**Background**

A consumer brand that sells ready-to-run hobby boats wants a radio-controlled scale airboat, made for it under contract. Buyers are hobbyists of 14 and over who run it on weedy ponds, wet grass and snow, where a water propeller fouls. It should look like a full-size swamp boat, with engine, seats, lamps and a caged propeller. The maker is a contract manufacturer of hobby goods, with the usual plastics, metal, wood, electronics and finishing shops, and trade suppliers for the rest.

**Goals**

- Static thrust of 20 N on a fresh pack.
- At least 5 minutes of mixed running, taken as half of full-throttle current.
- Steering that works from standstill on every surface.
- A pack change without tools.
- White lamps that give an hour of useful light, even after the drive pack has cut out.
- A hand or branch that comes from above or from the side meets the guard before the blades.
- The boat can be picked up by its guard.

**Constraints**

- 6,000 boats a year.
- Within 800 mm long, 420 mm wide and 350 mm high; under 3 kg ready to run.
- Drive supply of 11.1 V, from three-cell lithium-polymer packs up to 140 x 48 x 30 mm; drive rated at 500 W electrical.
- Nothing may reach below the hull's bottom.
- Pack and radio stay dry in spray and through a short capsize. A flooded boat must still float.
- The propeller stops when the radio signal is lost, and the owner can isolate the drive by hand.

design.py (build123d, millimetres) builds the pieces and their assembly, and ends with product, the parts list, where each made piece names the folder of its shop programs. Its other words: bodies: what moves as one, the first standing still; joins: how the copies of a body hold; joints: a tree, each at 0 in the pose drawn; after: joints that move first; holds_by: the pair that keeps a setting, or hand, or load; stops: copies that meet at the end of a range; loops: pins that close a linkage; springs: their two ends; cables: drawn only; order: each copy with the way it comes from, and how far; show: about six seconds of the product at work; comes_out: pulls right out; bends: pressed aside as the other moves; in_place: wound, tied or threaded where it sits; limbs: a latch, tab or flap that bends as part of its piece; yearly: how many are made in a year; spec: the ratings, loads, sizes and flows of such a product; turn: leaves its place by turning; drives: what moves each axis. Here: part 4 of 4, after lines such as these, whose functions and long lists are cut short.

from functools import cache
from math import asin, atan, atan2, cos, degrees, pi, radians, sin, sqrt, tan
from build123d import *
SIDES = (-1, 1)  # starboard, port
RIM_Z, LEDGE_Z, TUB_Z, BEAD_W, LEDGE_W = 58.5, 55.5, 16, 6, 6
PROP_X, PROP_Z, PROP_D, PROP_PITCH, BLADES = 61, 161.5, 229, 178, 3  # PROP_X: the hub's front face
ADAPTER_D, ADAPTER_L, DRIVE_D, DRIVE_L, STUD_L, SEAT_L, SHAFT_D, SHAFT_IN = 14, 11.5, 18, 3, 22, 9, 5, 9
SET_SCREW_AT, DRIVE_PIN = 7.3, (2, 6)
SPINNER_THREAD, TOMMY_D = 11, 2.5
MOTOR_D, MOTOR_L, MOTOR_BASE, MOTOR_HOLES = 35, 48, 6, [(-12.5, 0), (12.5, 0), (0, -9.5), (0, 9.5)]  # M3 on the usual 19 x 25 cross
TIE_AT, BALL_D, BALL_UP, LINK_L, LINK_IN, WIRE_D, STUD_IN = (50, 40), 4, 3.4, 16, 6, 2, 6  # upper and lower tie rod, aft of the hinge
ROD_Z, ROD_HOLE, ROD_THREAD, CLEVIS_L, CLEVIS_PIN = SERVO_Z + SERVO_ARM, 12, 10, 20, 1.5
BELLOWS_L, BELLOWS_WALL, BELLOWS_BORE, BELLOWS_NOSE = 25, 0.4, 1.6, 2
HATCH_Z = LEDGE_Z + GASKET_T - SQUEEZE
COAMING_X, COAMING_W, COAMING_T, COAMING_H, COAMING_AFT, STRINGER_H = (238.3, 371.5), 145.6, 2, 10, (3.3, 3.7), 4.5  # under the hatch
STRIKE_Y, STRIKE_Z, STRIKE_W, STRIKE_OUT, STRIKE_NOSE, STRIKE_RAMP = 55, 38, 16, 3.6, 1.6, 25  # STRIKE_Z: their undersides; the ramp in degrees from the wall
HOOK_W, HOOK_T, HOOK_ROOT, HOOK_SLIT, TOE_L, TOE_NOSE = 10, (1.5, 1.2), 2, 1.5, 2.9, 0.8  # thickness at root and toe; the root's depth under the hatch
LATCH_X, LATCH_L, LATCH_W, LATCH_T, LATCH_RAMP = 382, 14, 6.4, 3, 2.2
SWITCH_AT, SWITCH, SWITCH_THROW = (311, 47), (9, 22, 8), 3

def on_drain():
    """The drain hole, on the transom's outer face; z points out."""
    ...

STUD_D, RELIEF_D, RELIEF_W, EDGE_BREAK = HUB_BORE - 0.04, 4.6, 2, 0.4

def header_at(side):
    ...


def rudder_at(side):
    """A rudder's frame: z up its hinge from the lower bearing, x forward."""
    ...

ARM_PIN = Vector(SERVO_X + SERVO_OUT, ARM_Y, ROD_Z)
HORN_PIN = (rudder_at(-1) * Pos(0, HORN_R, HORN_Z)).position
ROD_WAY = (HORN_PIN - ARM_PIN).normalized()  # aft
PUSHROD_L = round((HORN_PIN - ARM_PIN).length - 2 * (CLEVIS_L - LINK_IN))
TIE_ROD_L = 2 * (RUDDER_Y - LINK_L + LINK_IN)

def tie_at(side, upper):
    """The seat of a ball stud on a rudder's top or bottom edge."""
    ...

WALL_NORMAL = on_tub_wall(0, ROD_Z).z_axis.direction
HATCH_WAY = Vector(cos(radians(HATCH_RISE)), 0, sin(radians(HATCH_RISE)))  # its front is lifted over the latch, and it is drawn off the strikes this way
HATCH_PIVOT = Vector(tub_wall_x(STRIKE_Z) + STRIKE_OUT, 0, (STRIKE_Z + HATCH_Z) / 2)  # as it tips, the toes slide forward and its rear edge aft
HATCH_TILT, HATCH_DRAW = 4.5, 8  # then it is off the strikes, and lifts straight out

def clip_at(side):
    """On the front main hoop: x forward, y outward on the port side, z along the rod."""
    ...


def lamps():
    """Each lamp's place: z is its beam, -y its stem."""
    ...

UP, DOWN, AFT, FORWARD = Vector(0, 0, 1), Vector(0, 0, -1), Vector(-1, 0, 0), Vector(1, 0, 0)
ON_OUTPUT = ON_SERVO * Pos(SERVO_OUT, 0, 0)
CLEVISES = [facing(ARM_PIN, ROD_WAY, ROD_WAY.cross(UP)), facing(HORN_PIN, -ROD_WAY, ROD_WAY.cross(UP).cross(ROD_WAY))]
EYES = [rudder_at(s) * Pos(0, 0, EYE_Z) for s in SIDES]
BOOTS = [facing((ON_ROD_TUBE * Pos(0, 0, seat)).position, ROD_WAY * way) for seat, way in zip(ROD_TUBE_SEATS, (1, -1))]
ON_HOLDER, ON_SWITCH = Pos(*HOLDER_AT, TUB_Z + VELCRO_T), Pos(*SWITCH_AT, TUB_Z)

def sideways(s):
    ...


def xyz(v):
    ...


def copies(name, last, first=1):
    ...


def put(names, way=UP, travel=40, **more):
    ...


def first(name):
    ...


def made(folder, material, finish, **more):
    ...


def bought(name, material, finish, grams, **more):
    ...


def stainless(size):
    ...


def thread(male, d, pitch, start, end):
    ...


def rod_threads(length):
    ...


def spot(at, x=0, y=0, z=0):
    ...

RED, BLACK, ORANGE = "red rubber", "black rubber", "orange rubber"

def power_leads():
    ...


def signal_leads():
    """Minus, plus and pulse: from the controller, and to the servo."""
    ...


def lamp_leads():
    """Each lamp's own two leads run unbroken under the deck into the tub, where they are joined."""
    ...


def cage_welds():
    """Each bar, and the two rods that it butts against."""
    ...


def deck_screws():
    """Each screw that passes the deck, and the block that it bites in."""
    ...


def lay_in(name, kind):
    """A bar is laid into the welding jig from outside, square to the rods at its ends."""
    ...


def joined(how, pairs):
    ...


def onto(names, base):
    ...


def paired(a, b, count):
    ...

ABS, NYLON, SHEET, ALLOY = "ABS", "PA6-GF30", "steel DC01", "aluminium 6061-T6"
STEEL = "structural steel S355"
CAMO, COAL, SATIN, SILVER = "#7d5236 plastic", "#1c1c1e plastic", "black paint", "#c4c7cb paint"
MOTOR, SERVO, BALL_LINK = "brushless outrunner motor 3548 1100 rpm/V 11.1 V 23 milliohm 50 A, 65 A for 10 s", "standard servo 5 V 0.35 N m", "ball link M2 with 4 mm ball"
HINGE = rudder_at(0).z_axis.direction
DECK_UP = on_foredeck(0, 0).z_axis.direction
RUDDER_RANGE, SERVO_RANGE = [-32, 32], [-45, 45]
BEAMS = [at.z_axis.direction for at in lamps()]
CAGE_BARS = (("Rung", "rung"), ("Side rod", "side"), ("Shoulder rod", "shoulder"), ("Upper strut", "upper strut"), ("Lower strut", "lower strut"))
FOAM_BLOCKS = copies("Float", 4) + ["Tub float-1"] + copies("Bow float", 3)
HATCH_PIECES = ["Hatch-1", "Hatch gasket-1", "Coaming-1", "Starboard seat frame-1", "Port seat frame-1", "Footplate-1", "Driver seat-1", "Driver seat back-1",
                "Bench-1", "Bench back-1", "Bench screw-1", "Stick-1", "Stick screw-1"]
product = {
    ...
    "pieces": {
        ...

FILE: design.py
        "Motor stator": bought(MOTOR, STEEL, "black anodised", 92, threads=[thread(False, 3, 0.5, (x, y, 0), (x, y, -5.5)) for x, y in MOTOR_HOLES]),
        "Motor rotor": bought(MOTOR, STEEL, "steel", 64),
        "Adapter": made("adapter", ALLOY, "aluminium", threads=[thread(True, 6, 1, (0, 0, STUD_L), (0, 0, SEAT_L + RELIEF_W)), thread(False, 3, 0.5, (0, ADAPTER_D / 2, -SET_SCREW_AT), (0, SHAFT_D / 2, -SET_SCREW_AT))]),
        "Set screw": stainless("ISO4026 M3x4"), "Drive pin": stainless("ISO2338 2x6"),
        "Propeller": made("propeller", NYLON, COAL), "Propeller washer": bought("propeller washer 6.1 x 16 x 1.6", ALLOY, "aluminium", 0.7),
        "Wave washer": {"bought": "DIN137 M6", "material": "stainless spring steel 301", "finish": "stainless steel"},  # it keeps the hub on the flange as the nylon creeps, dries or cools
        "Spinner": made("spinner", ALLOY, "polished aluminium", threads=[thread(False, 6, 1, (0, 0, 0), (0, 0, SPINNER_THREAD))]),

        "Engine block": made("engine_block", ABS, COAL), "Engine top": made("engine_top", ABS, COAL),
        "Block screw": stainless("ISO7045 M3x6"), "Top screw": stainless("TAPPING 2.2x6.5"),
        "Valve cover": made("valve_cover", ABS, "#f4580f plastic"),
        "Cleaner base": made("cleaner_base", ABS, SILVER), "Air filter": made("air_filter", "stainless steel 304", "stainless steel"), "Cleaner lid": made("cleaner_lid", ABS, SILVER),
        "Inner header": made("header_inner", ABS, "#8f99a6 plastic"), "Outer header": made("header_outer", ABS, "#8f99a6 plastic"),

        "Rudder bracket": made("rudder_bracket", NYLON, COAL), "Bracket screw": stainless("TAPPING 2.9x13"),
        "Rudder": made("rudder", ABS, COAL), "Rudder pin": stainless("ISO2338 2.5x16"),
        "Pivot eye": made("pivot_eye", "PA6", COAL), "Eye screw": stainless("TAPPING 2.2x9.5"),
        "Horn": made("horn", "PA6", "white plastic"), "Horn plate": made("horn_plate", "PA6", "white plastic"), "Horn screw": stainless("TAPPING 2.2x9.5"),
        "Ball stud": bought(BALL_LINK, "brass C360", "nickel", 0.6, threads=[thread(True, 2, -0.4, (0, 0, 0), (0, 0, -STUD_IN))]),
        "Ball socket": bought(BALL_LINK, "PA6", COAL, 0.3, threads=[thread(False, WIRE_D, 0.4, (0, LINK_L, 0), (0, LINK_L - LINK_IN - 2, 0))]),
        "Tie rod": made("tie_rod", "stainless steel 304", "stainless steel", threads=rod_threads(TIE_ROD_L)),
        "Pushrod": made("pushrod", "stainless steel 304", "stainless steel", threads=rod_threads(PUSHROD_L)),
        "Clevis": bought("nylon clevis M2", "PA6", "white plastic", 0.4, threads=[thread(False, WIRE_D, 0.4, (0, 0, CLEVIS_L), (0, 0, CLEVIS_L - LINK_IN - 2))]),
        "Clevis pin": bought("grooved pin ISO 8740 1.5 x 6", "stainless steel 304", "stainless steel", 0.1),
        "Bellows": bought("pushrod bellows seal 15 x 25 for 2 mm wire, 40 Shore A, 0.4 wall", "silicone", BLACK, 0.5), "Rod tube": made("rod_tube", ABS, COAL),
        "Rod guide": made("rod_guide", "PA6", COAL), "Guide screw": stainless("TAPPING 2.2x9.5"),
        "Servo case": bought(SERVO, ABS, "#3a3634 plastic", 38),
        "Servo output": bought(SERVO, "acetal (POM)", "white plastic", 1, threads=[thread(False, 3, 0.5, (0, 0, 14), (0, 0, 8))]),
        "Servo arm": bought("servo arm, 25-tooth spline", "PA6", "white plastic", 0.7), "Arm screw": stainless("ISO7045 M3x6"),
        "Servo block": made("servo_block", NYLON, COAL), "Lug screw": stainless("TAPPING 2.2x9.5"), "Servo block screw": stainless("TAPPING 2.9x32"),

        "Hatch": made("hatch", ABS, CAMO), "Hatch gasket": made("gasket", "foam", "black foam"), "Lead seal": bought("polyurethane sealant", "resin", BLACK, 0.3),
        "Coaming": made("coaming", ABS, COAL), "Strike": made("strike", ABS, COAL), "Latch post": made("latch_post", ABS, COAL),
        "Post bedding": bought("thickened epoxy resin", "resin", COAL, 1.5),
        "Latch": made("latch", "PA6", "#d9d2c4 plastic"), "Latch ring": {"bought": "ORING 4x1"}, "Latch washer": stainless("ISO7089 M2.5"), "Latch screw": stainless("TAPPING 2.2x9.5"),
        "Starboard seat frame": made("starboard_frame", ABS, COAL), "Port seat frame": made("port_frame", ABS, COAL), "Footplate": made("footplate", ABS, COAL),
        "Driver seat": made("driver_seat", ABS, COAL), "Driver seat back": made("driver_back", ABS, "#33342c plastic"),
        "Bench": made("bench", ABS, COAL), "Bench back": made("bench_back", ABS, "#33342c plastic"), "Bench screw": stainless("TAPPING 2.9x9.5"),
        "Stick": made("stick", "PA6", COAL), "Stick screw": stainless("TAPPING 2.2x9.5"),

        "Lamp bar": made("lamp_bar", ABS, COAL), "Lamp saddle": made("lamp_saddle", "PA6", COAL), "Saddle screw": stainless("TAPPING 2.2x9.5"),
        "Starboard lamp clip": made("starboard_clip", ABS, COAL), "Port lamp clip": made("port_clip", ABS, COAL), "Clip screw": stainless("TAPPING 2.2x9.5"),
        "Lamp cup": made("lamp_cup", ABS, COAL), "LED": bought("pre-wired LED 5 mm white 3 V 12 mA, 2.8 V at 10 mA, with 10 ohm resistor and 28 AWG leads", "PC", "clear", 1.5), "Lens": made("lens", "PC", "clear"),
        "Grommet": bought("grommet 5 x 7 x 1.6", "rubber EPDM", BLACK, 0.2), "Small grommet": bought("grommet 2.6 x 4.5 x 1.6", "rubber EPDM", BLACK, 0.1),
        "Sealant": bought("polyurethane sealant", "resin", BLACK, 0.1), "Small sealant": bought("polyurethane sealant", "resin", BLACK, 0.03),
        "Harness grommet": bought("lip grommet 7 x 9, for sheet of 0.8 to 1.6", "rubber EPDM", BLACK, 0.3), "Harness sealant": bought("polyurethane sealant", "resin", BLACK, 0.1),
        "Splice": bought("solder splice sleeve 3 A, adhesive-lined, for 13 leads of 28 AWG (1 mm2)", "PVC", BLACK, 0.8), "Cable tie": bought("cable tie 2.5 x 100", "PA6", COAL, 0.1),
        "Lamp fuse": bought("resettable fuse 0.75 A 0.25 ohm, sleeved", "PVC", COAL, 0.3), "Lamp connector": bought("two-pole latching connector 3 A, plug and socket", "PA6", COAL, 1),

        "Controller pad": bought("self-adhesive hook-and-loop pad 44 x 24", "PA6", "black fabric", 1),
        "Controller case": made("esc_case", "aluminium 6063-T6", "black anodised"), "Controller board": made("esc_board", "FR4", "green"),
        "MOSFET": bought("MOSFET 30 V 100 A 1 milliohm, 5 x 6", "bakelite", COAL, 0.1), "Potting": bought("thermally conductive epoxy potting resin 1.2 W/mK", "resin", COAL, 17),
        "Capacitor": bought("polymer electrolytic capacitor 1000 uF 25 V 105 C, 12 milliohm, 6.5 A ripple", ALLOY, "#5a3026 plastic", 2.6),
        "Bullet connector": bought("bullet connector 4 mm 70 A, plug and socket, sleeved", "brass C360", BLACK, 3), "Main fuse": bought("MIDI fuse 70 A 32 V, sealed in an adhesive-lined sleeve", "PA6", RED, 5),
        "Pack pad": bought("self-adhesive hook-and-loop strip 100 x 25", "PA6", "white fabric", 2),
        "Battery pack": bought("lithium-polymer battery pack 3S 11.1 V 3200 mAh 25C with balance lead", "PVC", "#c8341e plastic", 268),
        "Pack socket": bought("polarised two-pole connector 60 A, 75 A for 10 s, socket", "PA6", "#b8281e plastic", 2), "Controller plug": bought("polarised two-pole connector 60 A, 75 A for 10 s, plug", "PA6", "#55585c plastic", 2),
        "Small pad": bought("self-adhesive hook-and-loop pad 28 x 18", "PA6", "black fabric", 0.5),
        "Receiver": bought("radio receiver 2.4 GHz 3 channels 5 V with fail-safe", ABS, COAL, 8), "Balloon": bought("rubber balloon", "rubber NR", RED, 1.5),
        "Radio plug": bought("three-pin servo plug 2.54 mm 3 A", "PA6", COAL, 0.3),
        "Cell holder": bought("battery holder 2 x AA 3 V with spring clips and leads", ABS, COAL, 9), "AA cell": {"bought": "CELL AA"},
        "Lamp switch": bought("inline slide switch 3 V 1 A", ABS, COAL, 2), "Switch slider": bought("inline slide switch 3 V 1 A", ABS, COAL, 0.3),
    },
    "bodies": {
        "hull": ["Hull-1"],
        "propeller": ["Motor rotor-1", "Adapter-1", "Set screw-1", *copies("Drive pin", BLADES), "Propeller-1", "Propeller washer-1", "Wave washer-1", "Spinner-1"],
        "servo arm": ["Servo output-1", "Servo arm-1", "Arm screw-1"],
        "pushrod": ["Pushrod-1", *copies("Clevis", 2), *copies("Clevis pin", 2)],
        "starboard rudder": ["Rudder-1", *copies("Rudder pin", 2), "Ball stud-1", "Ball stud-3", "Horn-1", "Horn plate-1", *copies("Horn screw", 2)],
        "port rudder": ["Rudder-2", *copies("Rudder pin", 4, 3), "Ball stud-2", "Ball stud-4"],
        "upper tie": ["Tie rod-1", *copies("Ball socket", 2)],
        "lower tie": ["Tie rod-2", *copies("Ball socket", 4, 3)],
        "latch": ["Latch-1"],
        "hatch": HATCH_PIECES,
        "lamp switch": ["Switch slider-1"],
    },
    "joins": joined("glue", onto(["Hull-1", *copies("Stand backer", 2), *copies("Foot backer", 6), *copies("Saddle backer", 6), *copies("Side grip", 4), *copies("Cross grip", 2), "Rod tube-1", "Lead seal-1",
                                  *copies("Strike", 2), "Post bedding-1", "Controller pad-1", "Pack pad-1", *copies("Small pad", 2), "Lamp switch-1"], "Deck-1")
                    + onto(FOAM_BLOCKS, "Deck-1") + onto(FOAM_BLOCKS, "Hull-1") + [("Latch post-1", "Post bedding-1")]
                    + onto([*copies("Valve cover", 2), "Cleaner base-1"], "Engine top-1") + onto(["Cleaner base-1", "Cleaner lid-1"], "Air filter-1")
                    + onto(copies("Inner header", 2), "Engine block-1") + paired("Outer header", "Inner header", 2)
                    + [(f"Rudder pin-{k + 1}", f"Rudder-{k // 2 + 1}") for k in range(4)]
                    + onto(["Hatch gasket-1", "Coaming-1"], "Hatch-1")
                    + [(frame, to) for frame in ("Starboard seat frame-1", "Port seat frame-1") for to in ("Hatch-1", "Coaming-1", "Footplate-1", "Driver seat-1", "Bench-1")]
                    + [("Driver seat back-1", "Driver seat-1"), ("Bench back-1", "Bench-1")]
                    + paired("LED", "Lamp cup", 12) + paired("Lens", "Lamp cup", 12) + [(f"Lamp cup-{k + 1}", f"Lamp bar-{k // 2 + 1}") for k in range(10)]
                    + [("Lamp cup-11", "Starboard lamp clip-1"), ("Lamp cup-12", "Port lamp clip-1")]
                    + onto(["Controller case-1", "Controller board-1", "Capacitor-1"], "Potting-1"))
    # Sealant beds the grommets and every screw that passes the deck; it stays soft, and the screws come out again
    + joined("glue", paired("Sealant", "Grommet", 2) + paired("Small sealant", "Small grommet", 2) + [("Harness sealant-1", "Harness grommet-1")]
             + onto(copies("Grommet", 2) + copies("Small grommet", 2) + ["Harness grommet-1"], "Deck-1") + deck_screws())
    # Hook-and-loop: these four pull off by hand
    + joined("glue", [("Controller case-1", "Controller pad-1"), ("Battery pack-1", "Pack pad-1"), ("Balloon-1", "Small pad-1"), ("Cell holder-1", "Small pad-2")])
    # Low-strength thread lock, which a screwdriver or the spinner's tommy bar undoes; each rod is locked at one end, and its other end sets the length
    + joined("glue", onto(copies("Motor screw", 4), "Motor stator-1") + onto(["Set screw-1", "Spinner-1"], "Adapter-1") + paired("Leg screw", "Clinch nut", 4) + paired("Block screw", "Block nut", 2)
             + [("Pushrod-1", "Clevis-1"), ("Tie rod-1", "Ball socket-1"), ("Tie rod-2", "Ball socket-3")])
    + joined("weld", cage_welds())  # TIG in a jig; the mesh is tacked
    + joined("solder", onto(copies("MOSFET", 6), "Controller board-1"))
    + joined("press", onto(copies("Clinch nut", 4) + copies("Block nut", 2), "Motor mount-1") + onto(copies("Drive pin", BLADES), "Adapter-1") + paired("Clevis pin", "Clevis", 2))
    # Sprung contacts hold these plugs, and they pull apart by hand
    + joined("press", [("Pack socket-1", "Controller plug-1")] + onto(copies("Radio plug", 2), "Receiver-1"))
    + joined("clamp", onto(copies("Pivot eye", 2), "Crossbar-1") + onto(["Starboard lamp clip-1", "Port lamp clip-1"], "Main hoop-2"))
    + joined("tie", onto(copies("Cable tie", 4), "Main hoop-2") + onto(copies("Mesh tie", 8), "Main hoop-1") + onto(copies("Mesh tie", 16, 9), "Main hoop-2"))
    + joined("snap", onto(copies("AA cell", 2), "Cell holder-1") + onto(copies("Bellows", 2), "Rod tube-1") + [("Drain plug-1", "Hull-1")])
    + joined("rests", onto(["Main fuse-1", "Lamp fuse-1", "Lamp connector-1", *copies("Splice", 2)], "Deck-1") + [("Controller plug-1", "Battery pack-1")]),
    "joints": [
        {"name": "propeller", "type": "hinge", "on": "hull", "moves": "propeller", "at": [PROP_X, 0, PROP_Z], "axis": [-1, 0, 0]},
        {"name": "steering", "type": "hinge", "on": "hull", "moves": "servo arm", "at": xyz(spot(ON_OUTPUT)), "axis": [0, 1, 0], "range": SERVO_RANGE},
        # Both ends of the pushrod are clevis pins, whose play lets the rod lean
        {"name": "pushrod", "type": "ball", "on": "servo arm", "moves": "pushrod", "at": xyz(ARM_PIN), "axis": [0, 1, 0], "range": {"tilt": [-3, 3], "lean": [-3, 3], "turn": [-48, 48]}},
        {"name": "starboard rudder", "type": "hinge", "on": "hull", "moves": "starboard rudder", "at": xyz(spot(rudder_at(-1))), "axis": xyz(HINGE), "range": RUDDER_RANGE},
        {"name": "port rudder", "type": "hinge", "on": "hull", "moves": "port rudder", "at": xyz(spot(rudder_at(1))), "axis": xyz(HINGE), "range": RUDDER_RANGE},
        *[{"name": f"{name} tie", "type": "hinge", "on": "starboard rudder", "moves": f"{name} tie", "at": xyz(spot(tie_at(-1, upper), z=BALL_UP)), "axis": xyz(HINGE), "range": RUDDER_RANGE} for name, upper in (("upper", True), ("lower", False))],
        {"name": "latch", "type": "hinge", "on": "hull", "moves": "latch", "at": [LATCH_X, 0, RIM_Z], "axis": [0, 0, 1], "holds_by": ["Latch ring-1", "Latch-1"]},
        {"name": "hatch", "type": "turn-slide", "on": "hull", "moves": "hatch", "at": xyz(HATCH_PIVOT), "axis": xyz(HATCH_WAY), "about": [0, -1, 0], "range": {"slide": [0, HATCH_DRAW], "turn": [0, HATCH_TILT]},
         "after": {"latch": 180, "hatch.turn": HATCH_TILT}, "comes_out": True, "holds_by": "hand"},
        {"name": "lamp switch", "type": "slide", "on": "hull", "moves": "lamp switch", "at": xyz(spot(ON_SWITCH)), "axis": [0, -1, 0], "range": [0, SWITCH_THROW], "holds_by": ["Lamp switch-1", "Switch slider-1"]},
    ],
    "stops": [{"joint": "lamp switch", "at": at, "between": ["Switch slider-1", "Lamp switch-1"]} for at in (0, SWITCH_THROW)]
    + [{"joint": "hatch.turn", "at": 0, "between": ["Hatch gasket-1", "Deck-1"]}, {"joint": "hatch.slide", "at": HATCH_DRAW, "between": ["Coaming-1", "Latch-1"]}],
    "loops": [{"between": ["pushrod", "starboard rudder"], "type": "ball", "at": xyz(HORN_PIN), "axis": xyz(HINGE)},
              *[{"between": [f"{name} tie", "port rudder"], "at": xyz(spot(tie_at(1, upper), z=BALL_UP)), "axis": xyz(HINGE)} for name, upper in (("upper", True), ("lower", False))]],
    "bends": [["Hatch gasket-1", "Deck-1"], ["Hatch gasket-1", "Lead seal-1"]],  # tilting the hatch squeezes the gasket's rear run 0.7 more
    "limbs": [{"name": f"{name} hook", "of": "Coaming-1", "box": [[COAMING_X[0] - TOE_L - 1, y - HOOK_W / 2 - 0.5, STRIKE_Z - 6], [COAMING_X[0] + 3, y + HOOK_W / 2 + 0.5, HATCH_Z - HOOK_ROOT - 1.2]],
               "at": [COAMING_X[0] + HOOK_T[0] / 2, y, HATCH_Z - HOOK_ROOT - 1.2], "axis": [0, -1, 0], "range": [0, 6]} for name, y in (("starboard", -STRIKE_Y), ("port", STRIKE_Y))],
    # Each bellows is fast to the tube and to the rod, and stretches, folds and leans between them with under 1 N at full helm
    "springs": [{"copy": f"Bellows-{k}", "from": ["hull", xyz(spot(at))], "to": ["pushrod", xyz(spot(at, z=BELLOWS_L))]} for k, at in enumerate(BOOTS, 1)],
    "drives": [{"joint": "propeller", "by": ["Motor stator-1", "Motor rotor-1"], "rated": 0.4, "peak": 0.54, "speed": 66000},
               {"joint": "steering", "by": ["Servo case-1", "Servo output-1"], "rated": 0.3, "peak": 0.35, "speed": 330}],
    # 11.1 V, 36 A (45 A on a full pack): pack - two-pole plug (the only isolation) - 70 A fuse - controller - three phase leads with bullets - motor, which runs without sensors
    # The controller reads the motor's current on its shunt and holds it to 50 A, or 65 A for 10 s, which only a start or a fouled propeller asks; its thermistor halves that at 90 C
    # At part throttle it chops at 48 kHz. The ripple is worst at 80 % on a full pack, 13 A: 5.6 A in the can (rated 6.5 A) and 1.7 A in each of five chip capacitors (rated 2.4 A)
    # 5 V, 2 A: controller's regulator - three-core lead and plug - receiver - plug and three-core lead - servo and its potentiometer
    # Throttle pulses come back along the first of these leads; on loss of signal the controller stops the motor
    # The pack has no electronics of its own: the fuse guards it against a short, and the controller's 9 V cut-off against deep discharge
    # 3 V, 0.14 A: two alkaline AA cells - slide switch - resettable fuse - connector - two splices in the tub - twelve white LEDs in parallel, each behind its own resistor;
    # they dim as the cells run down, to 3 mA each at 2.7 V
    "cables": power_leads() + signal_leads() + lamp_leads(),
    "order": [
        first("Deck-1"),
        put(copies("Stand backer", 2) + copies("Foot backer", 6) + copies("Saddle backer", 6), DOWN, 70),
        put(copies("Grommet", 2) + copies("Small grommet", 2)), put(["Harness grommet-1", *copies("Strike", 2)], WALL_NORMAL, 10), put("Rod tube-1", -ROD_WAY, 25), put("Latch post-1", UP, 15),
        {"put": ["Post bedding-1"], "in_place": "poured"},
        put(copies("Side grip", 4) + copies("Cross grip", 2) + ["Controller pad-1", "Pack pad-1"] + copies("Small pad", 2), UP, 60),
        {"group": "servo", "steps": [{"put": ["Servo case-1", "Servo output-1"]}, put("Servo arm-1", sideways(1), 10), put("Arm screw-1", sideways(1), 10),
                                     put(copies("Servo block", 2), sideways(-1)), put(copies("Lug screw", 4), sideways(1), 20),
                                     put("Clevis-1", ROD_WAY, 20), put("Clevis pin-1", CLEVISES[0].x_axis.direction, 10)]},
        put("Bellows-1", ROD_WAY, 6), put("Bellows-2", -ROD_WAY, 6),
        put("@servo", UP, 60), put(copies("Servo block screw", 2), UP, 60),
        put("Rudder bracket-1"), put(copies("Bracket screw", 2)),
        put("Pushrod-1", ROD_WAY, 300), put("Clevis-2", ROD_WAY, 30), put("Rod guide-1"), put(copies("Guide screw", 2)),
        {"group": "board", "steps": [first("Controller board-1"), put(copies("MOSFET", 6), UP, 5)]},
        {"group": "controller", "steps": [first("Controller case-1"), put("@board", FORWARD, 60), put("Capacitor-1", FORWARD, 10), {"put": ["Potting-1"], "in_place": "poured"}]},
        put("@controller"), put(copies("Bullet connector", 3)), {"put": ["Lead seal-1"], "in_place": "poured"},
        {"group": "stand", "steps": [first("Motor mount-1"), put(copies("Clinch nut", 2), sideways(1), 10), put(copies("Clinch nut", 4, 3), sideways(-1), 10), put(copies("Block nut", 2), FORWARD, 50),
                                     put(["Motor stator-1", "Motor rotor-1"], FORWARD, 60), put(copies("Motor screw", 4), AFT, 15),
                                     put("Starboard leg-1", sideways(-1)), put(copies("Leg screw", 2), sideways(-1)), put("Port leg-1", sideways(1)), put(copies("Leg screw", 4, 3), sideways(1))]},
        put("@stand", UP, 60), put(copies("Stand washer", 4), UP, 15), put(copies("Stand screw", 4), UP, 25),
        put("Engine block-1", UP, 70), put(copies("Block screw", 2), AFT, 15), put("Engine top-1"), put(copies("Top screw", 2)),
        put(copies("Valve cover", 2)), put("Cleaner base-1"), put("Air filter-1"), put("Cleaner lid-1"),
        *[step for k, s in enumerate(SIDES, 1) for step in (put(f"Inner header-{k}", header_at(s).z_axis.direction, 20), put(f"Outer header-{k}", header_at(s).z_axis.direction, 20))],
        {"group": "adapter", "steps": [first("Adapter-1"), put(copies("Drive pin", BLADES), AFT, 25)]},
        put("@adapter", AFT, 20), put("Set screw-1", sideways(1), 10), put("Propeller-1", AFT, 30), put("Propeller washer-1", AFT, 20), put("Wave washer-1", AFT, 20), put("Spinner-1", AFT, 20),
        {"group": "cage", "steps": [{"put": copies("Foot strip", 2) + copies("Foot tab", 2)}, put(copies("Main hoop", 2)), put("Front arch-1", FORWARD), put("Crossbar-1", AFT),
                                    *lay_in("Crown rod", "crown"), put("Front hoop-1", FORWARD),
                                    *[step for bar in CAGE_BARS for step in lay_in(*bar)], put("Mesh-1", UP, 80), {"put": copies("Mesh tie", 16), "in_place": "tied"}]},
        put("@cage", UP, 300), put(copies("Cage washer", 6), UP, 10), put(copies("Cage screw", 6), UP, 20),
        *[{"group": f"rudder {k}", "steps": [first(f"Rudder-{k}"), put(f"Rudder pin-{2 * k - 1}", HINGE, 15), put(f"Rudder pin-{2 * k}", -HINGE, 15)]} for k in (1, 2)],
        put("@rudder 1", HINGE, 10, path=[xyz(HINGE * 6), [-40, 0, 0]]), put("@rudder 2", HINGE, 10, path=[xyz(HINGE * 6), [-40, 0, 0]]),
        put(copies("Pivot eye", 2), HINGE, 20), put(copies("Eye screw", 2), EYES[0].x_axis.direction, 12),
        put("Horn-1", -EYES[0].x_axis.direction, 30), put("Horn plate-1", sideways(-1), 10), put(copies("Horn screw", 2), sideways(-1), 20), put("Clevis pin-2", CLEVISES[1].x_axis.direction, 10),
        *[{"group": f"tie {k}", "steps": [first(f"Tie rod-{k}"), *[put([f"Ball stud-{n}", f"Ball socket-{n}"], sideways(s), 15) for n, s in zip((2 * k - 1, 2 * k), SIDES)]]} for k in (1, 2)],
        put("@tie 1", HINGE, 10), put("@tie 2", -HINGE, 10),
        *[{"group": f"lamp {k}", "steps": [first(f"Lamp cup-{k}"), put(f"LED-{k}", way, 25), put(f"Lens-{k}", way, 5)]} for k, way in enumerate(BEAMS, 1)],
        put(copies("Lamp bar", 5), DECK_UP, 20), put(copies("Lamp saddle", 5), DECK_UP, 20), put(copies("Saddle screw", 10), DECK_UP, 20),
        put(["Starboard lamp clip-1", "Port lamp clip-1"], FORWARD, 12), *[put(f"Clip screw-{k}", clip_at(s).y_axis.direction * s, 12) for k, s in enumerate(SIDES, 1)],
        *[put(f"@lamp {k}", at.y_axis.direction, 20) for k, at in enumerate(lamps(), 1)],
        # The lamps' leads are laid, joined and tried, and every deck screw is home, before the hull closes them in
        {"put": copies("Cable tie", 4), "in_place": "tied"}, put(copies("Splice", 2), UP, 60), {"put": copies("Sealant", 2) + copies("Small sealant", 2) + ["Harness sealant-1"], "in_place": "poured"},
        put(FOAM_BLOCKS, DOWN, 50), put("Hull-1", DOWN, 80), put("Drain plug-1", on_drain().z_axis.direction, 10),
        {"group": "radio", "steps": [first("Receiver-1"), put("Radio plug-1", UP, 10), put("Radio plug-2", UP, 10), {"put": ["Balloon-1"], "in_place": "tied"}]}, put("@radio", UP, 60),
        put("Cell holder-1", UP, 60), put(copies("AA cell", 2), UP, 60), put(["Lamp switch-1", "Switch slider-1"], UP, 60),
        put(["Lamp fuse-1", "Lamp connector-1", "Main fuse-1"], UP, 60), put("Battery pack-1", UP, 60), put("Pack socket-1", UP, 60), put("Controller plug-1", sideways(1), 10, path=[[0, 9, 0], [0, 0, 60]]),
        {"group": "seats", "steps": [first("Hatch-1"), put(["Hatch gasket-1", "Coaming-1"], DOWN, 15),
                                     put(["Starboard seat frame-1", "Port seat frame-1"], UP, 10), put("Footplate-1", AFT, 150),
                                     put(["Driver seat-1", "Bench-1"], UP, 10), put("Bench screw-1", UP, 25), put(["Driver seat back-1", "Bench back-1"], AFT, 5),
                                     put("Stick-1", sideways(1), 10), put("Stick screw-1", sideways(1), 15)]},
        {"put": ["@seats"], "turn": {"at": xyz(HATCH_PIVOT), "axis": [0, -1, 0], "angle": HATCH_TILT}, "path": [xyz(HATCH_WAY * (HATCH_DRAW - 2)), [0, 0, 80]]},
        put("Latch ring-1", UP, 10), put("Latch-1", UP, 10), put("Latch washer-1", UP, 10), put("Latch screw-1", UP, 10),
    ],
    "show": [{"light": True, "seconds": 0.6}, {"move": {"propeller": 720}, "seconds": 1.2, "steady": True},
             {"move": {"propeller": 2160, "steering": 45}, "seconds": 1.3, "steady": True}, {"move": {"propeller": 4320, "steering": -45}, "seconds": 2, "steady": True},
             {"move": {"propeller": 5400, "steering": 0}, "seconds": 1.2, "steady": True}],
    "spec": {"size": [702, 368, 312], "grams": 2700, "volts": 11.1, "watts": 500,
             "loads": [{"on": "Propeller-1", "newtons": 20, "way": [1, 0, 0], "at": [PROP_X, 0, PROP_Z]}]},
}
